Hand-over note: visit to a builder of wafer polishing tools

They need a wafer transfer robot that carries 200 mm wafers between cassettes and polishing stations and turns them face down on the way. They take 200 a year. The robot runs round the clock in clean downflow air on the tool's dry side.

**The wafer.** 0.725 mm thick, 53 g, in cassettes of 6.35 mm pitch. Only its edge may be touched. The rated payload is 1 kg at the wafer's centre. The robot must tell whether a cassette is there, which slots are full, and whether it holds a wafer.

**Movement**
- Reach from the turning axis to the wafer's centre: at least 500 mm, peaking at 1.2 m/s or more
- Lift: at least 250 mm, at 400 mm/s
- Turn: at least 300°, at 360°/s
- Flip: 180°, at 360°/s

**Room and mounting**
- Base with hand-holds and connectors, unplugged: 400 mm wide, 360 mm deep
- Height when lowered: 750 mm
- Mass: 35 kg at most. Two people carry it in; each hand-hold takes 300 N.
- The deck has four M8 bolts on a 212 mm square, two 6 mm dowels 226 mm apart, and an 80 mm exhaust opening 60 mm right of centre, seen from the connector side.

**Supply.** A separate cabinet holds the controller and amplifiers: 200 V three-phase, 48 V and 24 V. Air is 0.4 to 0.5 MPa in 4 mm tube. Nothing above 60 V may run in the arm over the wafers.

**Safety and service.** If power or air fails, the wafer stays held and the arm does not sink. Dust must go to the exhaust. Their fitters want to check the drives for wear on site without taking the arm off.

**Cost.** They will pay about 20,000 euros, so parts and labour should stay near 10,000. We are a precision machine shop with two fitters, and there is no money for moulds or dies.

# The design

**Four millimetres in a 5.6 mm gap**

The cassette sets the hand. Between two wafers there is 6.35 − 0.725 = 5.6 mm. Suction would touch the wafer's back, so I grip the edge. A 2 mm blade with 2 mm pads is 4 mm high, which leaves 0.8 mm above and below. Ceramic would be stiffer, but it means a specialist supplier and more cost. I take stainless 304, laser-cut and ground flat, with turned acetal pads whose seats slope so that only the edge touches.

The 1 kg rating needs care. Half of it, 4.9 N, lands on the tips about 200 mm beyond the blade's support. Two prongs of 24 × 2 mm have I = 32 mm⁴, so they sag up to 4.9 × 200³ / (3 × 193,000 × 32) = 2.1 mm. Under a wafer that is about 0.1 mm. The arm can carry 1 kg, but only a wafer goes into a cassette.

A spring closes the grip and air opens it, so a lost supply leaves the wafer held. The spring's rate is about 1.78 N/mm. Squeezed from 27.3 to 16 mm on a wafer it gives 20 N. Fingers and pusher meet the wafer's edge at 24° and 19° to the blade, so without friction this holds 20 × (tan 24° + tan 19°) = 15.8 N sideways, well over the 9.8 N of 1 kg on edge. Fully open it pushes back with 32 N. A cylinder of 10 mm bore would pull with only 26 N at 0.4 MPa, so I take 12 mm: its rod side, 100 mm², gives 40 N.

**Reaching out with one motor**

The wafer's centre lies 325 mm ahead of the wrist pivot, so 500 mm of reach needs 175 mm of wrist travel. A radial slide with that travel both ways, plus an 80 mm carriage, needs some 430 mm of exposed rail above a base that may be 360 mm deep. A motor in each arm joint adds two servos, their weight and their cables. I choose two equal links coupled by belts: one servo turns the first link, and the belts keep the blade radial. This also saves the cost of those two servos.

The links are 120 mm between axes. Swung 75° they move the wrist 2 × 120 × sin 75° = 232 mm, so the reach is 557 mm. Shorter links would still reach 500 mm, but they would crowd the belt: the pulley flanges are 47.5 and 25 mm in radius, and at 120 mm they leave 47.5 mm for the 32 mm idler between them.

The arm belts are 5GT, 15 mm wide, on 58 and 29 teeth, which gives the elbow twice the shoulder's angle, reversed. The large pulley's pitch radius is 46 mm, so 16 N m pulls 350 N and the 34 N m peak pulls 740 N. The amplifier is held to that peak, or lower if the belt maker's rating, still to be checked, asks for it. The fixed shoulder pulley sits on a slit taper bush, which holds 45 N m without play and comes off with its own screws.

Elbow and wrist pivot each run in two 6805 bearings with centres 19 mm apart. I estimate 11 N m at the elbow at full reach with 1 kg, about 600 N per bearing before the belt's pull. A 6805 bears some 2,600 N at rest; its life with the belt's pull, and the sag that the short spacing gives at the wafer, have to be worked out.

**Turning and lifting**

Turn and reach have two drives of the same design, each with a 100 W servo, a 2:1 belt and a hollow 50:1 strain-wave unit with its own crossed-roller bearing. One housing design serves both. The motor gives 0.32 × 100 = 32 N m before losses, and the unit is rated for 16. With my mass estimates the arm at full reach has about 0.7 kg m², so 16 N m brings it to 360°/s in roughly 0.3 s. That speed is 60 rpm, or 6,000 rpm at the motor, which is its limit.

For the lift I want a screw and two profile rails. A 10 mm lead needs 2,400 rpm for 400 mm/s; a 5 mm lead would need 4,800. The 0.64 N m servo gives 2π × 0.64 / 0.010 = 400 N, say 360 N after losses, against about 145 N of lifted weight. Under the screw, motor and shaft would take 140 mm in place of the 32 mm plinth and bring the robot to about 770 mm. So the motor stands beside the screw, with a 1:1 belt beneath the flange. At full reach the tilting moment is about 30 N m. Blocks 40.5 mm apart on two rails carry it with some 370 N each.

The flip uses a 48 V, 30 W servo in the wrist, because of the 60 V limit, with a 50:1 gearhead and a belt. Even 1 kg lying 100 mm off the axis asks only 1 N m of the 3 rated.

**Keeping dust out of the wafer's air**

Rubbing seals shed particles. The column, 112 mm in diameter, runs in a ring with a 0.4 mm gap. The shoulder has the same gap, and elbow and wrist pivot have labyrinths that touch nothing. At 400 mm/s the column displaces 0.00985 m² × 0.4 m/s = 3.9 l/s. A fan rated at 11 l/s sits over the deck's exhaust opening and draws air inward.

The lines follow the joints without sliding connectors. A flat loop of 28 mm radius rolls with the lift, and slack turns in the column take up the turning. The arm's lines twist over 210 mm at the shoulder. At elbow and wrist pivot, flat cables wind round a spool like a clock spring. The 200 V lines end at the motors in body and column.

**Making 200 a year without moulds**

Links, carriage and wrist are milled from 6061 aluminium, with corners open to ordinary cutters. The flip shaft and the joints' hollow posts are turned from stainless 303. Body covers are 1 mm stainless, laser-cut and rolled. The cable guides have shapes that a mould would normally make, so they are sintered in nylon powder. Motors, reducers, rails, screw, bearings and belts are bought.

The fitters build the carriage, column and reach drive as one turret, lower it into the base and screw it to the rails' blocks. Top plate, covers, plinth and connector box follow, then each link with its belt, then the wrist and the hand. The blade's pitch is set by one jack screw. A red strap ties the links together for transport; since belts couple shoulder, elbow and wrist pivot, that locks all three.

**Against the brief**

- Wafer and edge contact: met, 4 mm in a 5.6 mm gap. Clearance in a real cassette is to be tested.
- Payload 1 kg: met for the arm, and for the grip on edge and in turns. A 13 N spring would hold 10 N: on edge that is over the 9.8 N by less than a spring's tolerance, and in a turn at the full 16 N m 1 kg pushes sideways with 16 / 0.7 × 0.557 = 13 N. The 20 N spring holds 15.8 N, and still 14.2 N if it is 10% weak. Turned and flipped at once, 1 kg would push with up to √(9.8² + 13²) = 16 N, so with such a load the controller does one after the other. Reaching out in a turn would push with up to 2 × 6.28 × 1.38 = 17 N, so it keeps these apart too; on edge it holds the lift to 3 m/s², for 9.8 + 3 = 12.8 N. Drawn in, the arm has less inertia, and the same 16 N m would push harder than at full reach. The controller therefore keeps the turn of such a load to 16 / 0.7 = 23 rad/s² at every reach, which holds the push to 13 N and still brings the arm to 360°/s in about 0.3 s. How hard a wafer's edge may be squeezed has to be tested. Missed inside a cassette, where only a wafer may go; whether anything heavier must ever go in is a question for the buyer.
- Sensing: a cassette sensor, a mapping scanner and a grip position sensor are fitted; to be tested.
- Reach: met, 557 mm. Peak speed is 2 × 0.12 × 5.76 = 1.38 m/s near the folded position.
- Lift: met, 300 mm at 400 mm/s.
- Turn: met, 340° at 360°/s, with no motor speed to spare.
- Flip: met, −10° to 180° at 360°/s, 3,000 rpm at the motor.
- Base: met, 347 × 321 mm. Height: met, 662 mm to the sensor bracket's tip.
- Mass: met by estimate, 31 kg. Each handle then carries 152 N; the 300 N is to be tested.
- Deck: met for bolts and fan. The dowel holes are 226 mm apart too, but both are round; one has to become a slot, to take up the spacing's tolerance.
- Supply: met, with at most 48 V in the arm.
- Power or air failure: met. The lift has a brake and the grip its spring. Missed for a broken lift belt: the brake sits on the motor, so the arm would sink. Before release the ball screw therefore needs a brake of its own, and a sensor that drops it once the screw no longer follows the motor; its size and place have to be worked out, and may cost some height. Turn, reach and flip have no brakes and can be pushed by hand.
- Dust and round-the-clock running: to be tested.
- Wear checks: met for the lift, arm and flip belts, which lie behind hatches and a cover. The turning belt can be reached with the arm on, but the connector box, its chassis and the front cover must come off. Met for the reach motor's belt too, which is inside the column and would otherwise be out of reach: with the lift raised, it is checked through an opening of 44 × 39 mm in the column's front. The opening's aluminium cover is 3 mm thick and turned to the column's diameter, and its two screws are sunk, so that it passes the 0.4 mm gap. Changing an arm belt still means taking off the upper link or the wrist. Reducers and ball screw are checked by their play at the arm, with the motors held; the limits must come from their makers.
- Cost: not costed; parts and labour have to be priced against the 10,000 euros before release. Two fitters have about 2 × 1,700 / 200 = 17 hours a robot, which a trial build must confirm. The single reach servo, the shared drive housing, the steel blade and the sheet covers serve it.

Two changes needed before release are not yet in the model: it lacks the ball screw's own brake and sensor, and the slot for the deck's second dowel.

design.py (build123d, millimetres) builds the pieces and their assembly, and ends with product, the parts list, where each made piece names the folder of its shop programs. Its other words: bodies: what moves as one, the first standing still; joins: how the copies of a body hold; joints: a tree, each at 0 in the pose drawn; stops: copies that meet at the end of a range; couples: gears, screws, belts and cables; springs: their two ends; cables: drawn only; order: each copy with the way it comes from, and how far; show: about six seconds of the product at work; stands: false if it is held, hung or bolted down; mounted: what a wall, door or bench holds; yearly: how many are made in a year; spec: the ratings, loads, sizes and flows of such a product; drives: what moves each axis; tools: tool points with their payload. Part 1 of 6:

FILE: design.py
"""Wafer transfer robot: lift, rotation, a belt-coupled two-link arm, a flip wrist and an edge-grip blade."""

import math
from functools import cache

from build123d import *


def polar(r, angle):
    return r * math.cos(math.radians(angle)), r * math.sin(math.radians(angle))


def bolt_circle(d, count, start=0, about=(0, 0)):
    return [(about[0] + x, about[1] + y) for x, y in (polar(d / 2, start + 360 * k / count) for k in range(count))]


def pair(x, y):
    return [(x, y), (-x, y)]


def corners(x, y, about=(0, 0)):
    return [(about[0] + u, about[1] + v) for u, v in pair(x, y) + pair(x, -y)]


def pulley_d(teeth):
    """Outside diameter of a 3GT pulley."""
    return teeth * BELT_PITCH / math.pi - 2 * PITCH_LINE


def arm_pulley_d(teeth):
    """Outside diameter of a 5GT pulley."""
    return teeth * ARM_PITCH / math.pi - 2 * ARM_PITCH_LINE


# ---------------------------------------------------------------- shop standards
PITCH = {2: 0.4, 3: 0.5, 4: 0.7, 5: 0.8, 6: 1, 8: 1.25, 12: 1.5}
TAP_DRILL = {2: 1.6, 3: 2.5, 4: 3.3, 5: 4.2, 6: 5, 8: 6.8, 12: 10.5}
CLEARANCE = {2: 2.4, 3: 3.4, 4: 4.5, 5: 5.5, 6: 6.6, 8: 9}
COUNTERBORE = {3: 6.5, 4: 8, 5: 10, 6: 11}
LEAD_IN, PILOT_PLAY, PRESS, RING_PRESS, RUBBER_PRESS, DRILL_POINT = 0.5, 0.04, 0.02, 0.01, 0.2, 118
DOWEL_SLOT_TRAVEL, DOWEL_SLOT_PLAY, DOWEL_LEAD_IN = 0.5, 0.02, 0.3  # a dowel that clocks a piece stands in a slot that points at its first dowel or its spigot, with so much room each way
BELT_PITCH, PITCH_LINE, BELT_W, BELT_BACK = 3, 0.381, 9, 1.2  # 3GT
GROOVE_D, GROOVE_DEPTH, TEETH_W = 2, 1.2, 11
ARM_PITCH, ARM_PITCH_LINE, ARM_BELT_W, ARM_BELT_BACK = 5, 0.57, 15, 1.8  # 5GT
ARM_GROOVE_D, ARM_GROOVE_DEPTH, ARM_TIP_R, ARM_TEETH_W = 3, 2, 0.5, 16  # the 5GT groove's root and flanks as one arc, with its tip radii
KEY_SIZES, KEY_L, KEY_Z = {10: (3, 1.8), 14: (5, 3)}, 14, 3  # DIN 6885 A by shaft: width, depth in the shaft; its middle above the belt's
BELT_SET, CLAMP_GAP, PRELOAD = 0.75, 0.3, 0.1  # a motor's travel each way; air under a cap that clamps bearing rings; the inner spacer's undersize, matched to each pair
WASHERS = {3: (3.2, 7, 0.5), 4: (4.3, 9, 0.8)}  # ISO 7089

# ---------------------------------------------------------------- axes
STROKE, THETA_SWING, SHOULDER_SWING, FLIP_RANGE, GRIP_TRAVEL = 300, 170, 75, (-10, 180), 8
LINK_L, SHOULDER_POSE = 120, 7
SCREW_LEAD, REDUCTION, OVERRUN = 10, 50, 3  # the lift's bumpers lie so far beyond its stroke

# ---------------------------------------------------------------- base; heights named _H count from the flange's top
PLINTH_W, PLINTH_T, PLINTH_R = 240, 32, 5
TUB, TUB_R, TUB_FLOOR, LIFT_HATCH_Z = (212, 224), 70, 6.5, 22.5
FAN_AT, FAN_W, FAN_T, FAN_BORE, FAN_PITCH, FAN_LEAD = (60, -5), 60, 25, 57, 50, (60, -45)
FAN_SCREWS, GRILLE_D = corners(FAN_PITCH / 2, FAN_PITCH / 2), 8.5
GRILLE = [(0, 0), *bolt_circle(22, 6), *bolt_circle(46, 12, 15)]
FLANGE_W, FLANGE_T, FLANGE_R = 244, 12, 10
FLANGE_TOP = PLINTH_T + FLANGE_T
MOUNT_HOLES, PLINTH_BOLTS, LEVELLERS = corners(106, 106), corners(107, 78), corners(93, 93)
MOUNT_DOWELS = pair(113, 0)
BODY_R, BODY_H, COVER_T, TOP_T, SEAM = 120, 396, 1, 12, 0.5
INNER_R, FRAME_H = BODY_R - COVER_T, BODY_H - TOP_T
RIM_ANGLES, SEAM_ANGLE, SEAM_SCREWS_H, CABLE_MOUNT_H = (-84, -42, 0, 42, 84), 84, (10, 123, 256), 194
COVER_OPENING = (33, 172)  # degrees to each side, height
COVER_EDGE = 0.3  # the outer edges of rim and seams are broken so much
POST_W, POST_IN, POST_OUT, POST_SCREWS = 40, 106, 118.7, pair(112, 0)
SENSOR_PITCH, CLAMP_H, CLAMP_MOUTH = 19, 186, 11
LOOP_R, LOOP_H, MOVING_CLAMP_DROP, LOOP_BRACKET, LOOP_BRACKET_T = 28, 7, 25, (16, 40, 29), 2  # the lift's flat harness; the bracket's foot, width and leg
HANDLE_L, HANDLE_OUT, HANDLE_T, HANDLE_H = 146, 55, 12, 278.5
HANDLE_FOOT, HANDLE_BAR, HANDLE_CORNER, HANDLE_EDGE = 21, 12, (33, 17), 1
HANDLE_SCREWS = (-(HANDLE_L - HANDLE_FOOT) / 2, (HANDLE_L - HANDLE_FOOT) / 2)

# ---------------------------------------------------------------- lift
FRAME_W, FRAME_FACE, FRAME_BACK, FRAME_LAND, CHANNEL_W, CHANNEL_Y = 112, 88, 104, 85, 52, 95
FRAME_SCREWS, FRAME_DOWELS = pair(32.5, 96), pair(50.5, 96)
RAIL_X, RAIL_W, RAIL_T, RAIL_SEAT, RAIL_HOLES_H = 42, 15, 12.5, 7.2, range(12, FRAME_H, 60)  # size 15 profile rail
BLOCK_W, BLOCK_L, BLOCK_TOP, BLOCK_PITCH, BLOCK_THREAD, BLOCKS_H = 34, 40, 24, 26, 6, (20.5, 61)
BLOCK_POCKETS, BLOCK_POCKET, BLOCK_POCKET_T = pair(RAIL_X, 74), (38, 28), 5  # the blocks' end caps run into them beyond the stroke
BALL_SCREW, LIFT_MOTOR, LIFT_BELT_Z = (0, 72), (0, -90), 20
SUPPORT_PILOT, SUPPORT_FLANGE, SUPPORT_H, SUPPORT_HOLES = 36, 10, 27, bolt_circle(44, 4, 45)  # FK12
SCREW_BEARING, SCREW_RELIEF, SCREW_FLOAT = (10, 19, 5), 16, 1  # 6800; the screw's top journal slides in it, so far each way
NUT_D, NUT_L, NUT_FLANGE, NUT_HOLES = 28, 34, 10, bolt_circle(38, 4, 45)  # DIN 69051 nut, 16 x 10
# The nut has no pilot: it centres itself on the screw at the bottom of the stroke, and is tightened there. The top plate is tightened with the carriage at the top.
NUT_SEAT, COLUMN_OPENING = NUT_D + 1, 114
BIG_PILOT, BIG_MOTOR_HOLES = 50, bolt_circle(70, 4, 45)  # 60 mm servo flange
BUMPERS, BUMPER_D, BUMPER_T, BUMPER_BULGE = pair(68, 56), 16, 8, 2  # they stop the lift from full speed; the room that they bulge into
EARTH_AT, EARTH_WASHER_T, LUG_T, LUG_BARREL = (43, -98), 0.5, 0.8, (7, 0)
CARRIAGE_W, CARRIAGE_T, DECK_T, DECK_FRONT, DECK_NOSE, LEG_T, RIB_T, RIB_END, RIB_RISE = 152, 66, 12, -56, 76, 12, 8, -10, 48
CARRIAGE_BACK, DECK_Z = FRAME_FACE - BLOCK_TOP, FLANGE_TOP + BUMPER_T + OVERRUN + CARRIAGE_T
RIB_HEEL = BUMPERS[0][1] - BUMPER_D / 2  # behind it the carriage's foot is flat, for the lower bumpers
DECK_RELIEF_T = DECK_Z + STROKE + OVERRUN - (FLANGE_TOP + FRAME_H - BUMPER_T)  # the upper bumpers meet the deck in its sunk corners
BOSS_W, BOSS_T, BOSS_BACK, LEG_GAP, NOTCH_W = 40, 33, 90, 49, 44
FLAG_T, FLAG_W, FLAG_OUT, FLAG_SCREWS_Y = 1, 12, 23, (10, 19)
SENSOR_H = (DECK_Z - FLANGE_TOP - FLAG_W - OVERRUN / 2, DECK_Z - FLANGE_TOP + STROKE + OVERRUN / 2)  # they trip halfway to the bumpers
LOOP_X = (CLAMP_MOUTH - POST_IN, CLAMP_MOUTH - POST_IN + 2 * LOOP_R)  # the harness's fixed and moving leg
LOOP_BRACKET_X = LOOP_X[1] - CLAMP_MOUTH
LOOP_BRACKET_SCREWS = [(LOOP_BRACKET_X - 11, y) for y in (-12, 12)]

# ---------------------------------------------------------------- the two rotary drives and the column
DRIVE_D, DRIVE_T, DRIVE_FLOOR, DRIVE_BELT_Z, DRIVE_BOLTS, DRIVE_TURN = 103, 32, 6, 16.5, bolt_circle(92, 4, 45), -90
MOTOR_OFFSET, INPUT_TEETH, MOTOR_TEETH, DRIVE_WINDOW = 28.7, 36, 18, 22  # a 141 mm belt
SMALL_PILOT, SMALL_FLANGE_T, SMALL_FLANGE_HOLES = 30, 5, bolt_circle(46, 4, 45)  # 40 mm servo flange
SMALL_MOTOR_HOLES = SMALL_FLANGE_HOLES[::2]
UNIT_D, UNIT_PILOT, UNIT_FLANGE, UNIT_L, OUTPUT_D = 80, 45, 24, 44, 64  # size 17 hollow strain wave unit
UNIT_HOLES, OUTPUT_HOLES = bolt_circle(74, 8, 22.5), bolt_circle(54, 8, 22.5)
SLEEVE_D, SLEEVE_BORE, SLEEVE_FLANGE, SLEEVE_FLANGE_T, SLEEVE_HOLES = 18, 15, 36, 4, bolt_circle(28, 4, 90)[:3]
POST_DOWELS, SHOULDER_BORE, SHOULDER_HEX, HEX_CORNERS, HEX_PLAY, SHOULDER_TIP = bolt_circle(28, 4, 45)[1:3], 12, 14.5, 16.4, 0.02, 1
STOP_R, RECESS, WEB_T = 46, 2, 6
STOP_T, STOP_NOSE, STOP_BACK, STOP_SPAN, STOP_HOLES = 14, 6, 42, 31, UNIT_HOLES[3:5]
SLEEVE_WAYS = [(polar(4.3, angle), d) for angle, d in ((240, 4), (300, 3.5), (120, 3), (180, 3), (0, 3), (60, 2))]  # place and size of each cable
COLUMN_D, COLUMN_BORE, COLUMN_SEAT, COLUMN_ANGLES = 112, 105, 106, range(30, 360, 60)
FOOT_T, FOOT_HOLE, HEAD_LIP, HEAD_SCREW_DROP = 16, 26, 4, 5.5  # the foot is screwed from inside and the head's screws stay above the gap ring
COLUMN_RING_D, COLUMN_RING_T, FOOT_CIRCLE, VENT_D, VENTS = 86, 12, 95, 6.5, bolt_circle(72, 3, 90)
FOOT_SCREWS, FOOT_DOWEL, FOOT_SLOT_DEPTH = bolt_circle(FOOT_CIRCLE, 6), (0, FOOT_CIRCLE / 2), 9
COLUMN_HATCH_SIZE, COLUMN_HATCH_R, COLUMN_HATCH_PLAY, COLUMN_HATCH_CUT = (44, 39), 4.5, 0.2, 11  # the reach motor's belt is checked here, with the lift raised
SLACK_R, SLACK_SWEEP, SLACK_START, SLACK_RISE = 34, 810, 36, 56  # the harness's slack turns in the column
HARNESS_BRACKET_W, HARNESS_BRACKET_T, HARNESS_BRACKET_Y, HARNESS_BRACKET_SCREWS = 36, 1.5, (-13, 35, 47), pair(10, 42)
HARNESS_DROP = 86  # gives the arm's lines 210 mm to twist in with the shoulder: 360 degrees a metre
# Nothing rubs where the wafer's air could carry dust off: column, shoulder and flip run in narrow gaps, and the fan draws air in through those of column and shoulder.
RUNNING_GAP, GAP_RING, GAP_LIP, GAP_RING_SCREWS = 0.4, (140, 3), (118, 6), bolt_circle(130, 6)  # diameter and height of the ring, and of its lip
HEAD_VENT_R, HEAD_VENT_ANGLE, HEAD_VENT_D, HEAD_PORT_D = 46.5, -98, 5.5, 3.2
THETA_Z = DECK_Z - RECESS
FOOT_Z = THETA_Z + DRIVE_T + UNIT_L - RECESS

# ---------------------------------------------------------------- arm; heights count from a link's underside
LINK_Z, LINK_T, LINK_GAP, LID_T, BIG_END_R, SMALL_END_R = 462, 33, 4, 2, 55, 32
LINK_WALL, LINK_FLOOR, LINK_BOSS_D, ELBOW_STEP = 6, 4, 66, 32
LINK_RISE, TRAY_T = LINK_T + LINK_GAP, LINK_T - LID_T
TAPER = math.degrees(math.asin((BIG_END_R - SMALL_END_R) / LINK_L))
REACH_Z = LINK_Z + RECESS - UNIT_L - DRIVE_T
HEAD_Z, HEAD_TOP, COLUMN_Z = REACH_Z + DRIVE_T, LINK_Z - 1, DECK_Z + 2
COLUMN_L = HEAD_TOP - HEAD_LIP - COLUMN_Z
BIG_TEETH, SMALL_TEETH, PULLEY_Z, PULLEY_RIM = 58, 29, 8.5, 1
TEETH_Z = PULLEY_Z + PULLEY_RIM
ARM_BELT_Z, PULLEY_TOP = TEETH_Z + ARM_TEETH_W / 2, TEETH_Z + ARM_TEETH_W
# Each belt meshes with the blade along its travel: the small pulleys' grooves are turned against their dowels to suit the belt's plain run.
BIG_PITCH_R, SMALL_PITCH_R = (teeth * ARM_PITCH / math.pi / 2 for teeth in (BIG_TEETH, SMALL_TEETH))
RUN_SLANT = math.asin((BIG_PITCH_R - SMALL_PITCH_R) / LINK_L)
GROOVE_PHASE = 90 - math.degrees(RUN_SLANT + LINK_L * math.cos(RUN_SLANT) / SMALL_PITCH_R)
BIG_FLANGE_D, LIGHTENING_D, LIGHTENING = 95, 14, bolt_circle(68, 8, 22.5)
HUB_D, HUB_TOP, HUB_LIP_D, HUB_CIRCLE = 50, LINK_RISE + RECESS, 34, 43.5
HUB_HOLES, HUB_DOWEL = bolt_circle(HUB_CIRCLE, 6), (0, HUB_CIRCLE / 2)
ELBOW_FLANGE_BORE, ELBOW_FLANGE_COLLAR, ELBOW_FLANGE_PRESS = 31, 3, 0.06  # with these lower flanges each hub guides its belt on both edges
WRIST_FLANGE_BORE, WRIST_FLANGE_T, WRIST_FLANGE_SCREWS = 64, 2, bolt_circle(76, 4)
LID_SEAM_X, LID_SEAM = 80, 0.3  # between the lower link's lid and its service lid
LID_HOLE, LABYRINTH, LABYRINTH_GAP = 54, (55, 59, 5), 1  # a rib that runs in a groove of the piece above and touches nothing
JOINT_BEARING, JOINT_BEARINGS_Z, RING_D = (25, 37, 7), (13, HUB_TOP - 7), 28.5  # 6805
SHOULDER_BEARING, SHOULDER_BEARING_Z, SHOULDER_FLOAT, SHOULDER_PLAY = (17, 26, 5), RECESS + 0.2, 1, 0.02  # 6803, clear of the output flange; its inner ring slides on the post, so far each way
BUSH_D, BUSH_Z, BUSH_TAPER, BUSH_SLIT, BUSH_DRAW = 21, 9, 1 / 5, 3, 1  # the shoulder pulley's taper bush: its small end, and the air under its flange
BUSH_FLANGE_D, BUSH_FLANGE_Z, BUSH_WELL_D, SHOULDER_TOP = 44, PULLEY_TOP - 5, 20, PULLEY_TOP - 2
BUSH_SCREWS, BUSH_JACKS = bolt_circle(34, 4, 45), bolt_circle(34, 2, 90)
SHOULDER_SEAT_TOP, SHOULDER_HEX_Z = SHOULDER_BEARING_Z + SHOULDER_BEARING[2], LINK_Z - REACH_Z + BUSH_FLANGE_Z  # in the link, and on the post
PIVOT_TOP, PIVOT_BORE, PIVOT_FOOT_D, PIVOT_FOOT_T, PIVOT_SLOT_TOP, CAP_T = 49, 13, 44, 4, 11.5, 5
PIVOT_HOLES, PIVOT_FOOT_HOLES, PIVOT_DOWEL, PIVOT_FOOT_DOWEL = bolt_circle(19, 4, 45), bolt_circle(36, 4, 45), (-9.5, 0), (-18, 0)
IDLER, IDLER_D, IDLER_BEARING, IDLER_ROWS, IDLER_Z = (72, 11.5), 32, (10, 19, 5), 3, ARM_BELT_Z - ARM_BELT_W / 2  # 6800; the least back idler for 5GT, in a 490 mm belt
IDLER_FOOT_D, IDLER_FLAT, IDLER_TRAVEL, IDLER_SINK, IDLER_THREAD, JACK_Z, JACK_L = 24, 10, 2, 1.5, 9, 6.5, 20
# Elbow and wrist pivot twist no line: three flat cables on edge and the air tube above them lie round a spool on each post, like a clock's spring.
FLAT_CABLE_T, FLAT_CABLE_W, FLAT_CABLE_WAY, AIR_TUBE_D, AIR_TUBE_WAY = 0.3, 6.5, -1.2, 2, 3.6  # their places across a post
SPOOL_Z, SPOOL_D, SPOOL_T, DRUM_D, SPOOL_SLOT, SPOOL_SCREWS = PIVOT_TOP + CAP_T - LINK_RISE, 33, 4, 14, 1.4, bolt_circle(19, 2, 90)
GUIDE_WALL, GUIDE_PLAY, GUIDE_SILL, SHELF_Z, EAR_T = 1.2, 0.5, 27, 28, 3  # the printed cable guides
GUIDE_BOTTOM, GUIDE_TOP, CUP_BOTTOM, CUP_BORE = PULLEY_TOP + GUIDE_PLAY, TRAY_T - GUIDE_PLAY, SPOOL_Z + SPOOL_T + GUIDE_PLAY, SPOOL_D - 2
CUP_SCREWS, CUP_EAR_T, CUP_BOSS = [polar(24, a) for a in (30, 150)], 6, (6, 20)  # in the wrist
CHUTE_X, CHUTE_Y, CHUTE_MOUTH, FLAT_CABLE_LANE = (56, 84), (-25, -13), 5, -16.5  # leads the lines down between the belt's runs
PLUG_TRAY, PLUG_X, PLUG_H, PLUG_PLAY = (13, 53, 10), (28, 44), 3.6, 0.1  # over the shoulder pulley: from, to, far edge
ARM_LINES = {"power": (25, -7.5, 7), "encoder": (95, 3.5, 9.5), "air": (-40, -18.5, PLUG_H), "sensors": (-100, -23.4, 3)}  # angle in the shoulder post, lane and width on the tray
WAY_OVER, WAY_UNDER = GUIDE_SILL + PLUG_H / 2, LINK_FLOOR + 1.8  # a round cable over the shoulder pulley, and under it
HATCH, HATCH_T, HATCH_PITCH, WINDOW = (50, 19), 1, 40, (28, 10)
LOWER_HATCH, UPPER_HATCH, PLUGS = (60.5, 18), (46.5, 20), [(9, 21.5), (93.5, 25), (116, 25)]  # along the side, high
STRAP_W, STRAP_T, STRAP_SCREW, STRAP_STEP, STRAP_TOP, STRAP_PAD = 24, 2, (19, 21), 38, 69, 2
TAIL_ANGLE, TAIL_FLAT, TAIL_PAD, TAIL_SCREWS, TAIL_HOLE, TAIL_HOLE_D = 202, 54, 4, pair(8.5, 7.5), (0, 6.5), 8.5
TAIL_WALL = TAIL_FLAT - BIG_END_R + LINK_WALL  # the amplifier's leads pass it in a sleeve
MAGAZINE_W, MAGAZINE_COVER_T = 33.5, 1.5
MAGAZINE = [(-22, -8), (88, -8), (88, 29), (60, 29), (2, 22), (-22, 8)]
MAGAZINE_ROOM, MAGAZINE_FLOOR = [(-14, -2), (82, -2), (82, 23), (60, 23), (0, 16.5), (-14, 8.5)], 4
MAGAZINE_SCREWS, AMPLIFIER_SCREWS = [(-8, -5), (78, -5), (45, 24)], [(8, 5), (27, 5)]
AMPLIFIER = (40, 17, 28.5)

# ---------------------------------------------------------------- wrist; about its pivot, from its foot's underside
WRIST_X, WRIST_BACK, WRIST_TOP, WRIST_CHAMFER, FOOT_RIGHT, WRIST_FOOT_T, PLATE_T = (-53, 97), -49, 91, 15, 33, 11, 2
WRIST_FRONT, FOOT_FRONT, WRIST_WALL, FRONT_WALL, CAVITY_RIGHT, FLIP_Z = 72, 45, 6, 8, 76, 58
WRIST_FLOOR, WRIST_RIM = WRIST_FOOT_T + WRIST_WALL, WRIST_TOP - PLATE_T
WRIST_LID_SCREWS = [(x, y) for x in (-50, 79) for y in (-30, 12, 54)]
BELT_COVER_X, BELT_COVER_Z, BELT_COVER_SCREWS = (-36, 87), 32, [(81, 37), (81, 84), (-30.5, 37), (-30.5, 84)]
BELT_WINDOW, SIDE_WINDOW = (-27, 70, 38, 78), (-30, 50, 27, 51)
SIDE_COVER, SIDE_COVER_T, SIDE_COVER_SCREWS = (-39, 59, 21, 57), 4, corners(44, 12, (10, 39))
JUNCTION_X, JUNCTION_FRONT, JUNCTION_COVER_T, GLAND_AT = (-104, -53), -3, 4, (-77, 25)
JUNCTION_SCREWS = [(x, z) for x in (-99, -58) for z in (17.5, 51, 84.5)]
JUNCTION_ROOM, JUNCTION_BOLTS, JUNCTION_PORT, PORT_D = (-94, -63, 16, 86), [(-13, 39), (-26, 39)], (-18, 56), 12
TERMINAL_AT, TERMINAL_PITCH = (-78.5, 52), 28
CAP_Y, CAP_Z, CAP_STEP, CAP_PLATE_T, CAP_HOOD_T, CAP_SCREWS = (-41, -9), (20, 67), 51, 5, 12, [(-33, 59), (-17, 59)]
SCANNER_AT, SCANNER, SCANNER_TURN, BRACKET_T, BRACKET_LIP = (3, 46), (22, 24, 18), 30, 6, 3
BRACKET_ARM = [(-4, 31), (-25, 44), (-39, 62), (-38, 71), (-46, 80), (-54, 79), (-54, 55)]  # from the scanner's middle
BRACKET_SCREW, BRACKET_SLOT, BRACKET_SLOT_TURN, EYE_AT, SCANNER_PITCH = (-10, 27), 14, 128, (-45.5, 68), 14
EYE_GROMMET, WRIST_EARTH = (-19, -36), (-36, 28)
GUARD_AT, GUARD_LEAN, GUARD_W, GUARD_ENDS, GUARD_HEEL, GUARD_SCREWS = (-80.5, 11), 23, 16, (-66, 24), (6.5, 9), [(0, 9), (0, 19)]
GUARD_TIE, CORD_X = -38, 5
HORN_AT, HORN_TURN, HORN_L, HORN_W, HORN_T, HORN_SCREWS = (3.5, -55), 234, 33, 10, 3, [(0, 0), (8, 0)]  # on the guard
CASSETTE_SENSOR, CASSETTE_AT, CASSETTE_PITCH, CASSETTE_LENS = (20, 8, 5), (27, 0), 14, 5  # on the horn's far side, looking back through it

# ---------------------------------------------------------------- flip drive, along the wrist's y
FLIP_MOTOR_X, FLIP_BELT_Y, GEAR_FACE, GEAR_L, GEAR_PILOT, FLIP_TEETH = 45, -27.5, -10, 22, 24, 36  # a 198 mm belt
MOUNT_T, MOUNT_W, MOUNT_FOOT_W, MOUNT_FOOT_T, MOUNT_PITCH = 10, 43, 61, 10, 50.5
MOUNT_SCREWS = [(FLIP_MOTOR_X + s * MOUNT_PITCH / 2, GEAR_FACE - MOUNT_T / 2) for s in (-1, 1)]
FLIP_BEARING, FLIP_BEARINGS_Y, FLIP_LIP_D, FLIP_COLLAR_D, CAP_NOSE_D = (20, 32, 7), (-9, 69), 29, 24, 30  # 6804
CARTRIDGE_D, CARTRIDGE_FLANGE_D, CARTRIDGE_FLANGE_T, CARTRIDGE_HOLES = 38, 54, 6, bolt_circle(46, 4, 45)
SHAFT_Y, SHAFT_BORE, SHAFT_SEAT_D, SHAFT_FLAT, FLIP_STOP_R = (-34, 114), 12, 18, 9, 30
FLIP_NUT_T, FLIP_RING_D = 6, 23.5  # M20 x 1
FLIP_STOPS = [polar(FLIP_STOP_R, 20), polar(FLIP_STOP_R, 170)]

# ---------------------------------------------------------------- hand for 200 mm wafers (SEMI M1); z from the flip axis
CASE_W, CASE_T, CASE_Y, CASE_ROOM, CASE_FLOOR = 68, 30, (90, 195), (56, 118, 189), -9
CASE_LID_SCREWS, CLAMP_SCREWS = [p for y in (122, 185) for p in pair(31, y)], corners(13.5, 6, (0, 102))
CYLINDER_Y, CYLINDER_SCREWS, COLLAR_Y, COLLAR_D, STOP_SCREW_X = (133, 162), pair(9, 149), (179.5, 185.5), 17, 7
CYLINDER_W, CYLINDER_BORE, CYLINDER_PORT_Y, GUIDE_ROD_X = 24, 12, 158.5, -19
PUSH_ROD_D, ROD_BUSH_D, ROD_PLAY, SPIGOT_D, SPIGOT_L, PISTON_THREAD, THROTTLE_L = 6, 8, 0.05, 10, 3, 6.5, 10
SPRING_D, SPRING_WIRE, SPRING_COILS, SPRING_FREE = 12.4, 1.1, 5, 27.3  # 20 N on the work, which holds 1 kg on edge and in turns
WAFER_R, WAFER_Y, BLADE_T, BLADE_TOP, FINGER_T = 100, 325, 2, -5.5, 2  # 4 high in all, for the 5.6 gap in a cassette (SEMI E1, 6.35 pitch)
RAMP_Z, LIP_Z = (0.25, 0.55), 1.6  # each seat slopes, so that only the wafer's edge touches it
FINGER_X, SEAT_D, FINGER_D, FINGER_LIP_D, FINGER_HOLD_D, FINGER_TOP_D = 42, 22, 7, 8.8, 7.9, 5  # the wafer's edge stops at the hold diameter
REST_X, REST_SEAT_D, REST_D, REST_PLAY = 52, 24, 9, 5.8
NOSE_X, NOSE_D, NOSE_HOLD_D, NOSE_FLANK, EMPTY_TRAVEL = 33, 7.7, 6.6, 30, 1.5  # with no wafer the pusher runs so much further, to its stop screw
ROOT_T, ROOT_GAP, ROOT_TAIL_W, LEDGE_Y, ROCKER_Y, ROCKER_W, LEVELLER_AT = 8, 1, 28, (198, 219), 192, 2, (0, 126)
ROOT_SCREWS, ROOT_DOWELS = pair(18, ROCKER_Y) + pair(8, LEVELLER_AT[1]), pair(28, ROCKER_Y)
BLADE_SEAT, NOSE_SLOT = (0, 208), 8.5
BLADE_SCREWS, BLADE_DOWELS = corners(24, 6, BLADE_SEAT), pair(16, BLADE_SEAT[1])
BLADE = [(32, 196), (32, 211), (65, 215), (65, 243), (54, 280), (54, 432), (30, 432), (30, 330), (0, 295)]
PUSHER_Y, PUSHER_Z, PUSHER_ARM_Z, NOSE_Z = (213, 219), (-3.5, 4), (-2.8, -1), (-6.2, -3.8)  # the bar, its arms, and the noses' leaning flanks
PUSHER_RODS = [(0, 0), (GUIDE_ROD_X, 0)]
FINGERS = pair(FINGER_X, WAFER_Y + math.sqrt((WAFER_R + FINGER_HOLD_D / 2) ** 2 - FINGER_X**2))
RESTS = pair(REST_X, WAFER_Y - REST_PLAY - math.sqrt((WAFER_R + REST_D / 2) ** 2 - REST_X**2))
NOSES = pair(NOSE_X, WAFER_Y + EMPTY_TRAVEL - math.sqrt((WAFER_R + NOSE_HOLD_D / 2) ** 2 - NOSE_X**2))

# ---------------------------------------------------------------- connector box; x and height on its face
BOX_W, BOX_FACE, BOX_H, BOX_T, BOX_BACK = 168, -188, (3, 189), 1.5, -88
BOX_SCREWS, BOX_SIDE_Y, BOX_SIDE_H = pair(42, 15), -106, (18, 168)
PANEL, PANEL_SCREWS, PANEL_WINDOW = (-4, 81, 8, 153), [(2, 145.5), (75, 145.5)], (-3, 75, 37, 134)
SIGNAL_AT, AIR_AT, SWITCH_AT, POWER_AT = (20.5, 139.5), [(15, 111.5), (39, 111.5)], (60, 118.5), (54.5, 64)
DSUB9_AT, DSUB15_AT, DSUB9, DSUB15 = [(57, 93), (14, 56)], (54.5, 46), (25, 17), (33.3, 25.3)  # IEC 60807-3 screw pitch, shell
DSUB_CUTS, DSUB_CUT_H, DSUB_CUT_R, DSUB_SLANT = {DSUB9: 20.5, DSUB15: 28.8}, 11.4, 3.4, 80  # IEC 60807-3 cut-outs for mounting from behind: the plug's shell enters them
SIGNAL_D, AIR_D, SWITCH_CUT, POWER_CUT = 16, 12, (16, 22), (33, 14)
RATING_PLATE, RATING_AT = (66, 54, 0.5), (-43, 51)
BLANK_AT, BLANK, BLANK_PITCH, BLANK_WINDOW = (-160, 147.5), (40, 49, 2), 39, (26, 24)  # on the left side: y, height
BOX_EARTH, PANEL_EARTH = (-66, 68), (16, 84)  # flush clinch studs, under the rating plate and under the paint
CLINCH_D, CHASSIS_T, CHASSIS_BACK, CHASSIS_LIP, CHASSIS_SCREWS = 5.4, 2, -98, (120, 22), pair(60, -114) + pair(72, -106)
BOARD, BOARD_AT, BOARD_H, BOARD_HOLES = (100, 44, 1.6), (-22, -154), 8, corners(45, 17)
CELL_AT, HOLDER_PEGS = (-8, 0), [(2.75, 6), (49.25, -6)]  # Keystone 2460 AA holder
VALVE_AT, VALVE_SCREWS, VALVE_PORTS = (55, -154), [(0, -12), (0, 12)], [(0, -4.5), (0, 4.5), (0, 19)]
HEADERS = {"control": (-23.5, -16), "fan": (-1, -16), "service": (10, -16), "switch": (22, -16), "backup": (33, -16),
           "wrist": (-28, 16), "brake": (-12, 16), "lower limit": (6, 16), "upper limit": (20, 16), "valve": (33, 16)}


# ================================================================ places; a place's z points out of the metal
def facing(point, normal, x=None):
    return Plane(point, x_dir=x, z_dir=normal).location


def on_top(points, z=0):
    return [Pos(x, y, z) for x, y in points]


def beneath(points, z=0):
    return [Pos(x, y, z) * Rot(180, 0, 0) for x, y in points]


def toward_viewer(points, y):
    return [facing((x, y, z), (0, -1, 0), (1, 0, 0)) for x, z in points]


def on_side(points, x, way):
    return [facing((x, y, z), (way, 0, 0), (0, way, 0)) for y, z in points]


def radial(r, z, angles):
    return [facing((*polar(r, a), z), (*polar(1, a), 0), (*polar(1, a + 90), 0)) for a in angles]


def within(frame, places, lift=0):
    return [frame * place * Pos(0, 0, lift) for place in places]


def link_side(along, z):
    """On a link's near side, from where it leaves the big end."""
    point = Vector(*polar(BIG_END_R, TAPER - 90), z) + Vector(*polar(along, TAPER))
    return facing(point, (*polar(1, TAPER - 90), 0), (*polar(1, TAPER), 0))


def lid_screws(sides, big_end, small_end):
    near = [(link_side(along, 0) * Pos(0, 0, -LINK_WALL / 2)).position for along in sides]
    return ([(p.X, way * p.Y) for p in near for way in (1, -1)] + [polar(BIG_END_R - LINK_WALL / 2, a) for a in big_end]
            + [(LINK_L + x, y) for x, y in (polar(SMALL_END_R - LINK_WALL / 2, a) for a in small_end)])


def hatch_screws(hatch):
    return [link_side(hatch[0] + way * HATCH_PITCH / 2, hatch[1]) for way in (1, -1)]


def shifted(points, by):
    return [(x + by[0], y + by[1]) for x, y in points]


HALF_TURN = [Location(), Rot(0, 0, 180)]
ELBOW = Pos(LINK_L, 0)
WRIST_SHIFT = 2 * LINK_L * math.sin(math.radians(SHOULDER_POSE))
BASE, DECK = Pos(0, 0, FLANGE_TOP), Pos(0, 0, DECK_Z)
DRIVES = [Pos(0, 0, z) * Rot(0, 0, DRIVE_TURN) for z in (THETA_Z, REACH_Z)]
LOWER = Pos(0, 0, LINK_Z) * Rot(0, 0, SHOULDER_POSE)
UPPER = Pos(0, WRIST_SHIFT, LINK_Z + LINK_RISE) * Rot(0, 0, -SHOULDER_POSE)
WRIST = Pos(0, WRIST_SHIFT, LINK_Z + 2 * LINK_RISE)
HAND = WRIST * Pos(0, 0, FLIP_Z)
ALONG_Y = Rot(-90, 0, 0)
SPINDLE, GEAR = HAND * ALONG_Y, HAND * Pos(FLIP_MOTOR_X, GEAR_FACE) * ALONG_Y
PIVOTS = [LOWER * ELBOW * Rot(0, 0, 180), UPPER]
TAIL = Rot(0, 0, TAIL_ANGLE) * on_side([(0, 0)], TAIL_FLAT, 1)[0]
CORD_BOX = LOWER * TAIL * Pos(0, 0, TAIL_PAD)
AMPLIFIER_PLACES = [facing((MAGAZINE[1][0], y, z), (1, 0, 0), (0, 0, 1)) for z, y in AMPLIFIER_SCREWS]
GUARD = toward_viewer([GUARD_AT], JUNCTION_FRONT)[0] * Rot(0, 0, -GUARD_LEAN)
HORN = Pos(*HORN_AT) * Rot(0, 0, HORN_TURN)
CASSETTE_SCREWS = shifted(pair(CASSETTE_PITCH / 2, 0), CASSETTE_AT)
IDLER_WAY = Pos(*IDLER) * Rot(0, 0, 90 - TAPER)  # its x points at the link's far wall
IDLER_REACH = BIG_END_R - Vector(*IDLER).dot(Vector(*polar(1, 90 - TAPER)))
GUIDE_WAYS = (1, -1)  # the harness runs toward the elbow in the lower link, and back in the upper
GUIDE_SCREWS = [[(sum(CHUTE_X) / 2 - way * x, FLAT_CABLE_LANE) for x in (1, 9)] for way in GUIDE_WAYS]
LIFT_HATCH = facing((0, PLINTH_W / 2, LIFT_HATCH_Z), (0, 1, 0), (-1, 0, 0))
BLANK_PLACE = on_side([BLANK_AT], -BOX_W / 2, -1)[0]
BLANK_SCREWS = [(0, way * BLANK_PITCH / 2) for way in (1, -1)]
WRIST_REAR = WRIST * toward_viewer([(0, 0)], WRIST_BACK)[0]
BRACKET = WRIST_REAR * Pos(*SCANNER_AT, PLATE_T)
BOX_FRONT = BASE * toward_viewer([(0, 0)], BOX_FACE)[0]
PANEL_FRONT = BOX_FRONT * Pos(0, 0, BOX_T)
RAILS = [facing((way * RAIL_X, FRAME_FACE, 0), (0, -1, 0), (1, 0, 0)) for way in (1, -1)]
RAIL_PLACES = [rail * Pos(0, h) for rail in RAILS for h in RAIL_HOLES_H]
BLOCK_SCREWS = [(way * RAIL_X + x, h + FLANGE_TOP - DECK_Z) for way in (1, -1) for h in BLOCKS_H for x, _ in pair(BLOCK_PITCH / 2, 0)]
RIM_PLACES = radial(BODY_R, BODY_H - TOP_T / 2, [a - 90 for a in RIM_ANGLES])
SEAM_PLACES = [p for h in SEAM_SCREWS_H for p in radial(BODY_R, h, (SEAM_ANGLE - 90, -SEAM_ANGLE - 90))]
MOUNT_PLACES = radial(BODY_R, CABLE_MOUNT_H, [a - 90 for a in RIM_ANGLES[1::2]])
BOX_SIDE_PLACES = [p for way in (1, -1) for p in on_side([(BOX_SIDE_Y, h) for h in BOX_SIDE_H], way * BOX_W / 2, way)]
CHASSIS_NUTS = [place * Pos(0, 0, -BOX_T - CHASSIS_T) * Rot(180, 0, 0) for place in toward_viewer(BOX_SCREWS, BOX_FACE) + BOX_SIDE_PLACES]
FLAG_PLACES = on_side([(y, -FLAG_W / 2) for y in FLAG_SCREWS_Y], CARRIAGE_W / 2, 1)
COLUMN_SCREWS_Z, COLUMN_SINK = HEAD_TOP - HEAD_LIP - HEAD_SCREW_DROP, 0.2
COLUMN_HATCH = radial(COLUMN_D / 2 + 1, HEAD_Z - 7.5 - COLUMN_Z, [-90])[0]  # in the column, before the drive housing's window
COLUMN_HATCH_SCREWS_Z, COLUMN_HATCH_ANGLES = HEAD_Z + 6, (-106, -74)  # to both sides of the head's vent
SERVICE_LID_SCREWS, LOWER_LID_SCREWS = lid_screws((0, 38), (135, 180, 225), ()), lid_screws((78, 96), (), ())
UPPER_LID_SCREWS = lid_screws((0, 80), (135, 180, 225), (-55, 0, 55))
CYLINDER_PORT = on_side([(CYLINDER_PORT_Y, 0)], CYLINDER_W / 2, 1)[0]
STANDOFFS = shifted(BOARD_HOLES, BOARD_AT) + shifted(VALVE_SCREWS, VALVE_AT)
KEY_HOLE = radial(BIG_END_R, ARM_BELT_Z, [SHOULDER_POSE - 90])[0]  # a plugged hole, for a look at the belt on the shoulder pulley
SCANNER_SCREWS = [polar(way * SCANNER_PITCH / 2, SCANNER_TURN) for way in (1, -1)]


def post_holes(h):
    return on_side(pair(SENSOR_PITCH / 2, h), POST_IN, -1)


# ================================================================ features
def half_section(*points):
    """A turned outline through (diameter, z); a third number chamfers that corner."""
    with BuildSketch(Plane.XZ) as section:
        Polygon(*[(d / 2, z) for d, z, *_ in points], align=None)
        for d, z, size in (p for p in points if len(p) == 3):
            chamfer(section.vertices().sort_by_distance((d / 2, z))[0], size)
    return section.sketch


def panel(x0, x1, y0, y1, radius=0, mode=Mode.ADD):
    """A rectangle between its edges, in the open sketch."""
    with Locations(((x0 + x1) / 2, (y0 + y1) / 2)):
        RectangleRounded(x1 - x0, y1 - y0, radius, mode=mode) if radius else Rectangle(x1 - x0, y1 - y0, mode=mode)


def block(x0, x1, y0, y1, z0, z1, mode=Mode.ADD):
    with Locations((x0, y0, z0)):
        Box(x1 - x0, y1 - y0, z1 - z0, align=Align.MIN, mode=mode)


def disc(d, z0, z1, mode=Mode.ADD):
    with Locations((0, 0, (z0 + z1) / 2)):
        Cylinder(d / 2, z1 - z0, mode=mode)


def hole(places, *steps):
    """Cuts a hole through (diameter, depth) steps at each place."""
    outline = [(0, 0, 0.3), (steps[0][0] / 2, 0, 0.3), *[(d / 2, 0, -depth) for d, depth in steps]]
    if steps[-1][0]:
        outline.append((0, 0, -steps[-1][1]))
    with Locations(*places):
        add(Solid.revolve(Face(Wire.make_polygon(outline)), 360, Axis.Z), mode=Mode.SUBTRACT)


def drill_end(d, depth):
    return (d, depth), (0, depth + d / 2 / math.tan(math.radians(DRILL_POINT / 2)))


def drilled(places, d, depth):
    hole(places, (d, 0), (d, depth))


def tapped(places, m, depth):
    hole(places, (m, 0), (m, depth), (TAP_DRILL[m], depth), *drill_end(TAP_DRILL[m], depth + 2 * PITCH[m]))


def tapped_through(places, m, depth):
    drilled(places, m, depth)


def clearance(places, m, depth):
    drilled(places, CLEARANCE[m], depth)


def counterbored(places, m, depth):
    hole(places, (COUNTERBORE[m], 0), (COUNTERBORE[m], m + 0.5), (CLEARANCE[m], m + 0.5), (CLEARANCE[m], depth))


def countersunk(places, m, depth, sunk=0):
    d = 2.24 * m + 2 * sunk
    hole(places, (d, 0), (CLEARANCE[m], (d - CLEARANCE[m]) / 2), (CLEARANCE[m], depth))


def reamed(places, d, depth, blind=False):
    hole(places, (d + 0.6, 0), (d, 0.3), (d, depth), *(((round(d) - 0.15, depth), *drill_end(round(d) - 0.15, depth + 1)) if blind else ()))


def dowel_slot(place, d, depth):
    """A slot along the place's x, with its lead-in: it clocks the piece on a dowel, and leaves that dowel's distance free."""
    mouth = Plane(place)
    with BuildSketch(mouth) as slot:
        SlotCenterToCenter(2 * DOWEL_SLOT_TRAVEL, d + DOWEL_SLOT_PLAY)
    with BuildSketch(mouth.offset(-DOWEL_LEAD_IN)) as lead_in:
        SlotCenterToCenter(2 * DOWEL_SLOT_TRAVEL, d + DOWEL_SLOT_PLAY)
    extrude(slot.sketch, -depth, mode=Mode.SUBTRACT)
    extrude(lead_in.sketch, DOWEL_LEAD_IN, taper=-45, mode=Mode.SUBTRACT)


def seat(places, d, depth):
    """An H7 bore with its lead-in."""
    hole(places, (d + 2 * LEAD_IN, 0), (d, LEAD_IN), (d, depth))


def window(place, size, radius, depth):
    with BuildSketch(Plane(place)) as opening:
        RectangleRounded(*size, radius)
    extrude(opening.sketch, -depth, mode=Mode.SUBTRACT)


def motor_slot(place, pilot, depth):
    """The motor's pilot slides in it to tension the belt; the screws, one size under the flange's holes, leave it that travel."""
    with BuildSketch(Plane(place)) as slot:
        SlotCenterToCenter(2 * BELT_SET, pilot + 0.1)
    extrude(slot.sketch, -depth, mode=Mode.SUBTRACT)


def fold(middle, outward, up, width, t):
    """Adds a right-angle bend of one thickness' radius at a sheet's edge, and gives the plane of the leg's outer face."""
    outward, up = Vector(outward), Vector(up)
    along, axis = outward.cross(up), Vector(middle) + up * 2 * t
    with BuildSketch(Plane(axis, x_dir=outward, z_dir=along)) as bend:
        Circle(2 * t)
        Circle(t, mode=Mode.SUBTRACT)
        Rectangle(2 * t, 2 * t, align=(Align.MIN, Align.MAX), mode=Mode.INTERSECT)
    extrude(bend.sketch, width / 2, both=True)
    return Plane(axis + outward * 2 * t, x_dir=along, z_dir=-outward)


def grooves(teeth, z0, z1):
    with BuildSketch(Plane.XY.offset(z0)) as pattern:
        with PolarLocations(pulley_d(teeth) / 2 - GROOVE_DEPTH + GROOVE_D / 2, teeth):
            Circle(GROOVE_D / 2)
    extrude(pattern.sketch, z1 - z0, mode=Mode.SUBTRACT)


def arm_teeth(teeth, phase=0):
    """Adds a wheel of 5GT teeth with rounded tips; the phase is its first groove's angle."""
    tips = arm_pulley_d(teeth) / 2
    with BuildSketch(Plane.XY.offset(TEETH_Z)) as wheel:
        Circle(tips)
        with PolarLocations(tips - ARM_GROOVE_DEPTH + ARM_GROOVE_D / 2, teeth, phase):
            Circle(ARM_GROOVE_D / 2, mode=Mode.SUBTRACT)
        fillet(wheel.vertices().filter_by(lambda v: math.hypot(v.X, v.Y) > tips - 0.01), ARM_TIP_R)
    extrude(wheel.sketch, ARM_TEETH_W)


def keyway(shaft, z):
    """A key's seat in a shaft about z, across from its flat."""
    wide, deep = KEY_SIZES[shaft]
    with BuildSketch(Plane.YZ.offset(deep - shaft / 2)) as slot:
        with Locations((0, z)):
            SlotOverall(KEY_L, wide, rotation=90)
    extrude(slot.sketch, -deep, mode=Mode.SUBTRACT)


def labyrinth_groove(at):
    with BuildSketch() as ring:
        with Locations(at):
            Circle(LABYRINTH[1] / 2 + LABYRINTH_GAP)
            Circle(LABYRINTH[0] / 2 - LABYRINTH_GAP, mode=Mode.SUBTRACT)
    extrude(ring.sketch, LABYRINTH[2] + LABYRINTH_GAP - LINK_GAP, mode=Mode.SUBTRACT)


def link_outline(inset=0, z=0, tail=False):
    big, small = BIG_END_R - inset, SMALL_END_R - inset
    near = [polar(big, TAPER - 90), *shifted([polar(small, TAPER - 90)], (LINK_L, 0))]
    with BuildSketch(Plane.XY.offset(z)) as outline:
        with BuildLine():
            Line(*near)
            ThreePointArc(near[1], (LINK_L + small, 0), (near[1][0], -near[1][1]))
            Line(*[(x, -y) for x, y in near])
            ThreePointArc((near[0][0], -near[0][1]), (-big, 0), near[0])
        make_face()
        if tail:
            with Locations(Rot(0, 0, TAIL_ANGLE)):
                panel(TAIL_FLAT, BIG_END_R + 1, -BIG_END_R, BIG_END_R, mode=Mode.SUBTRACT)
    return outline.sketch


def lined_tube(outside, bore, length):
    with BuildPart() as tube:
        revolve(half_section((bore, 0), (outside, 0, 0.3), (outside, length, 0.3), (bore, length)), Axis.Z)
    return tube.part


# ================================================================ base and body
@cache
def make_plinth():
    with BuildPart() as plinth:
        with BuildSketch():
            RectangleRounded(PLINTH_W, PLINTH_W, PLINTH_R)
        extrude(amount=PLINTH_T)
        window(Pos(0, 0, PLINTH_T), TUB, TUB_R, PLINTH_T - TUB_FLOOR)
        clearance(on_top(MOUNT_HOLES, PLINTH_T), 8, PLINTH_T)
        tapped(on_top(PLINTH_BOLTS, PLINTH_T), 8, 16)
        reamed(beneath(MOUNT_DOWELS), 6, 10, blind=True)
        drilled(beneath(shifted(GRILLE, FAN_AT)), GRILLE_D, TUB_FLOOR)
        block(-WINDOW[0] / 2, WINDOW[0] / 2, TUB[1] / 2 - 1, PLINTH_W / 2, LIFT_HATCH_Z - HATCH[1] / 2 + 2, PLINTH_T, Mode.SUBTRACT)  # the lift's belt is checked here
        tapped_through(within(LIFT_HATCH, on_top(pair(HATCH_PITCH / 2, 0))), 4, (PLINTH_W - TUB[1]) / 2)
    return plinth.part

@cache
def make_base_flange():
    with BuildPart() as flange:
        with BuildSketch():
            RectangleRounded(FLANGE_W, FLANGE_W, FLANGE_R)
        extrude(amount=FLANGE_T)
        clearance(on_top(MOUNT_HOLES + PLINTH_BOLTS, FLANGE_T), 8, FLANGE_T)
        tapped_through(on_top(LEVELLERS, FLANGE_T), 8, FLANGE_T)
        counterbored(beneath(FRAME_SCREWS + POST_SCREWS), 6, FLANGE_T)
        reamed(on_top(FRAME_DOWELS[:1], FLANGE_T), 6, FLANGE_T)
        dowel_slot(Pos(*FRAME_DOWELS[1], FLANGE_T), 6, FLANGE_T)
        seat(on_top([BALL_SCREW], FLANGE_T), SUPPORT_PILOT, FLANGE_T)
        motor_slot(Pos(*LIFT_MOTOR, FLANGE_T) * Rot(0, 0, 90), BIG_PILOT, FLANGE_T)
        drilled(on_top([FAN_AT], FLANGE_T), FAN_BORE, FLANGE_T)
        clearance(on_top(shifted(FAN_SCREWS, FAN_AT), FLANGE_T), 4, FLANGE_T)
        drilled(on_top([FAN_LEAD], FLANGE_T), 10, FLANGE_T)
        for place in on_top(BLOCK_POCKETS, FLANGE_T):
            window(place, BLOCK_POCKET, 4.5, BLOCK_POCKET_T)
        tapped_through(on_top(shifted(BIG_MOTOR_HOLES, LIFT_MOTOR) + shifted(SUPPORT_HOLES, BALL_SCREW) + BUMPERS + CHASSIS_SCREWS + [EARTH_AT], FLANGE_T), 4, FLANGE_T)
    return flange.part


@cache
def make_frame():
    """The upright that carries both rails, each against a shoulder."""
    with BuildPart() as frame:
        with BuildSketch():
            panel(-FRAME_W / 2, FRAME_W / 2, FRAME_FACE, FRAME_BACK)
            panel(-RAIL_X + RAIL_W / 2, RAIL_X - RAIL_W / 2, FRAME_LAND, FRAME_FACE)
            panel(-CHANNEL_W / 2, CHANNEL_W / 2, FRAME_LAND, CHANNEL_Y, mode=Mode.SUBTRACT)
        extrude(amount=FRAME_H)
        tapped(RAIL_PLACES, 4, 10)
        tapped(beneath(FRAME_SCREWS) + on_top(FRAME_SCREWS, FRAME_H), 6, 13)
        reamed(beneath(FRAME_DOWELS), 6 - PRESS, 11, blind=True)
    return frame.part


@cache
def make_side_post():
    with BuildPart() as post:
        with BuildSketch():
            Circle(INNER_R)
            panel(POST_IN, POST_OUT, -POST_W / 2, POST_W / 2, mode=Mode.INTERSECT)
        extrude(amount=FRAME_H)
        tapped(beneath(POST_SCREWS[:1]) + on_top(POST_SCREWS[:1], FRAME_H), 6, 13)
        tapped_through([p for h in SEAM_SCREWS_H for p in radial(INNER_R, h, (SEAM_ANGLE - 90, 90 - SEAM_ANGLE))], 4, 14)
        clearance(on_side([(0, HANDLE_H + h) for h in HANDLE_SCREWS], POST_IN, -1), 6, 14)
        tapped([p for h in (*SENSOR_H, CLAMP_H) for p in post_holes(h)], 3, 7)
    return post.part


@cache
def make_top_plate():
    with BuildPart() as plate:
        disc(2 * INNER_R, 0, TOP_T)
        seat([Pos(0, 0, TOP_T)], COLUMN_OPENING, TOP_T)
        seat(beneath([BALL_SCREW]), SCREW_BEARING[1] - RING_PRESS, SCREW_BEARING[2])
        drilled(beneath([BALL_SCREW]), SCREW_RELIEF, SCREW_BEARING[2] + SCREW_FLOAT)
        for place in beneath(BLOCK_POCKETS):
            window(place, BLOCK_POCKET, 4.5, BLOCK_POCKET_T)
        counterbored(on_top(FRAME_SCREWS + POST_SCREWS, TOP_T), 6, TOP_T)
        tapped(beneath(BUMPERS), 4, 7)
        tapped(on_top(GAP_RING_SCREWS, TOP_T), 3, 6.5)
        tapped([p for turn in HALF_TURN for p in within(Pos(0, 0, -FRAME_H) * turn, RIM_PLACES, -COVER_T)], 4, 9)
    return plate.part


@cache
def make_gap_ring():
    """Centred on the column with shims, and then screwed down; it touches nothing that moves"""
    (outside, thick), (lip, high), bore = GAP_RING, GAP_LIP, COLUMN_D + 2 * RUNNING_GAP
    with BuildPart() as ring:
        revolve(half_section((bore, 0), (outside, 0), (outside, thick, LEAD_IN), (lip, thick), (lip, high, LEAD_IN), (bore, high, LEAD_IN)), Axis.Z)
        clearance(on_top(GAP_RING_SCREWS, thick), 3, thick)
    return ring.part


def body_cover(front):
    with BuildPart() as cover:
        with BuildSketch():
            Circle(BODY_R)
            Circle(INNER_R, mode=Mode.SUBTRACT)
            panel(-BODY_R, BODY_R, -SEAM / 2, BODY_R, mode=Mode.SUBTRACT)
        extrude(amount=BODY_H)
        skin = cover.faces().sort_by(SortBy.AREA)[-1]
        chamfer(skin.edges().sort_by(Axis.Z)[1:], COVER_EDGE)
        for h in HANDLE_SCREWS:
            block(-BODY_R, BODY_R, -HANDLE_T / 2 - SEAM, 0, HANDLE_H + h - HANDLE_FOOT / 2 - SEAM, HANDLE_H + h + HANDLE_FOOT / 2 + SEAM, Mode.SUBTRACT)
        clearance(RIM_PLACES + SEAM_PLACES, 4, 2)
        if front:
            with BuildSketch():
                Polygon((0, 0), *[polar(2 * BODY_R, way * COVER_OPENING[0] - 90) for way in (-1, 1)], align=None)
            extrude(amount=COVER_OPENING[1], mode=Mode.SUBTRACT)
            clearance(MOUNT_PLACES, 4, 2)
    return cover.part


@cache
def make_front_cover():
    return body_cover(True)


@cache
def make_rear_cover():
    return body_cover(False)


@cache
def make_handle():
    knee, drop = HANDLE_OUT - HANDLE_CORNER[0], HANDLE_L / 2 - HANDLE_CORNER[1]
    with BuildPart() as handle:
        with BuildSketch() as outline:
            Polygon((0, -HANDLE_L / 2), (knee, -HANDLE_L / 2), (HANDLE_OUT, -drop), (HANDLE_OUT, drop), (knee, HANDLE_L / 2), (0, HANDLE_L / 2), align=None)
            fillet(outline.vertices().filter_by(lambda v: v.X > 0), 3)
            panel(-HANDLE_BAR, HANDLE_OUT - HANDLE_BAR, HANDLE_FOOT - HANDLE_L / 2, HANDLE_L / 2 - HANDLE_FOOT, 3.5, Mode.SUBTRACT)
        extrude(amount=HANDLE_T / 2, both=True)
        chamfer(handle.faces().filter_by(Plane.XY).edges(), HANDLE_EDGE)
        tapped(on_side([(h, 0) for h in HANDLE_SCREWS], 0, -1), 6, 14)
    return handle.part


# ================================================================ connector box
@cache
def make_connector_box():
    half, top, depth = BOX_W / 2 - 2 * BOX_T, BOX_H[1] - 2 * BOX_T, BOX_BACK - BOX_FACE - 2 * BOX_T
    with BuildPart() as box:
        block(-half, half, BOX_FACE, BOX_FACE + BOX_T, BOX_H[0], top)
        roof = fold((0, BOX_FACE, top), (0, 0, 1), (0, 1, 0), 2 * half, BOX_T)
        with BuildSketch(roof):
            panel(-BOX_W / 2, BOX_W / 2, 0, depth)
            with Locations((0, -BOX_FACE - 2 * BOX_T)):
                Circle(BODY_R + SEAM, mode=Mode.SUBTRACT)
        extrude(amount=BOX_T)
        for way in (1, -1):
            side = fold((way * half, BOX_FACE, (BOX_H[0] + top) / 2), (way, 0, 0), (0, 1, 0), top - BOX_H[0], BOX_T)
            with BuildSketch(side):
                with Locations((way * 0.6, 0)):
                    Rectangle(top - BOX_H[0] + 1.2, depth, align=(Align.CENTER, Align.MIN))
            extrude(amount=BOX_T)
        with BuildSketch(Plane.XZ.offset(-BOX_FACE)):
            panel(*PANEL_WINDOW, 3)
            with Locations(SIGNAL_AT):
                Circle(12)
        extrude(amount=-BOX_T, mode=Mode.SUBTRACT)
        clearance(toward_viewer(BOX_SCREWS, BOX_FACE) + BOX_SIDE_PLACES, 4, BOX_T)
        drilled(toward_viewer(PANEL_SCREWS, BOX_FACE), CLINCH_D, BOX_T)
        drilled(toward_viewer([BOX_EARTH], BOX_FACE), 4, BOX_T)
        window(BLANK_PLACE, BLANK_WINDOW, 3, BOX_T)
        drilled(within(BLANK_PLACE, on_top(BLANK_SCREWS)), 4.2, BOX_T)
    return box.part


def dsub_cut_out(width):
    """The D, so wide over its rounded corners."""
    with BuildSketch() as opening:
        Trapezoid(width + 2 * DSUB_CUT_R * (1 / math.tan(math.radians(DSUB_SLANT / 2)) - 1), DSUB_CUT_H, DSUB_SLANT, rotation=180)
        fillet(opening.vertices(), DSUB_CUT_R)
    return opening.sketch


@cache
def make_connector_panel():
    with BuildPart() as plate:
        with BuildSketch():
            panel(*PANEL, 2)
            for size, at in ((SWITCH_CUT, SWITCH_AT), (POWER_CUT, POWER_AT)):
                with Locations(at):
                    Rectangle(*size, mode=Mode.SUBTRACT)
            for size, at in [(DSUB9, at) for at in DSUB9_AT] + [(DSUB15, DSUB15_AT)]:
                opening = dsub_cut_out(DSUB_CUTS[size])
                with Locations(at):
                    add(opening, mode=Mode.SUBTRACT)
                    with Locations(*pair(size[0] / 2, 0)):
                        Circle(1.6, mode=Mode.SUBTRACT)
        extrude(amount=BOX_T)
        drilled(on_top([SIGNAL_AT], BOX_T), SIGNAL_D + 0.3, BOX_T)
        drilled(on_top(AIR_AT, BOX_T), AIR_D + 0.3, BOX_T)
        drilled(on_top([PANEL_EARTH], BOX_T), 4, BOX_T)
        clearance(on_top(PANEL_SCREWS + BOX_SCREWS[:1], BOX_T), 4, BOX_T)
    return plate.part


@cache
def make_blanking_plate():
    """Closes the box's opening for a further socket."""
    with BuildPart() as plate:
        with BuildSketch():
            RectangleRounded(*BLANK[:2], 2)
        extrude(amount=BLANK[2])
        countersunk(on_top(BLANK_SCREWS, BLANK[2]), 3, BLANK[2])
    return plate.part


@cache
def make_rating_plate():
    with BuildPart() as plate:
        with BuildSketch():
            RectangleRounded(*RATING_PLATE[:2], 2)
        extrude(amount=RATING_PLATE[2])
    return plate.part
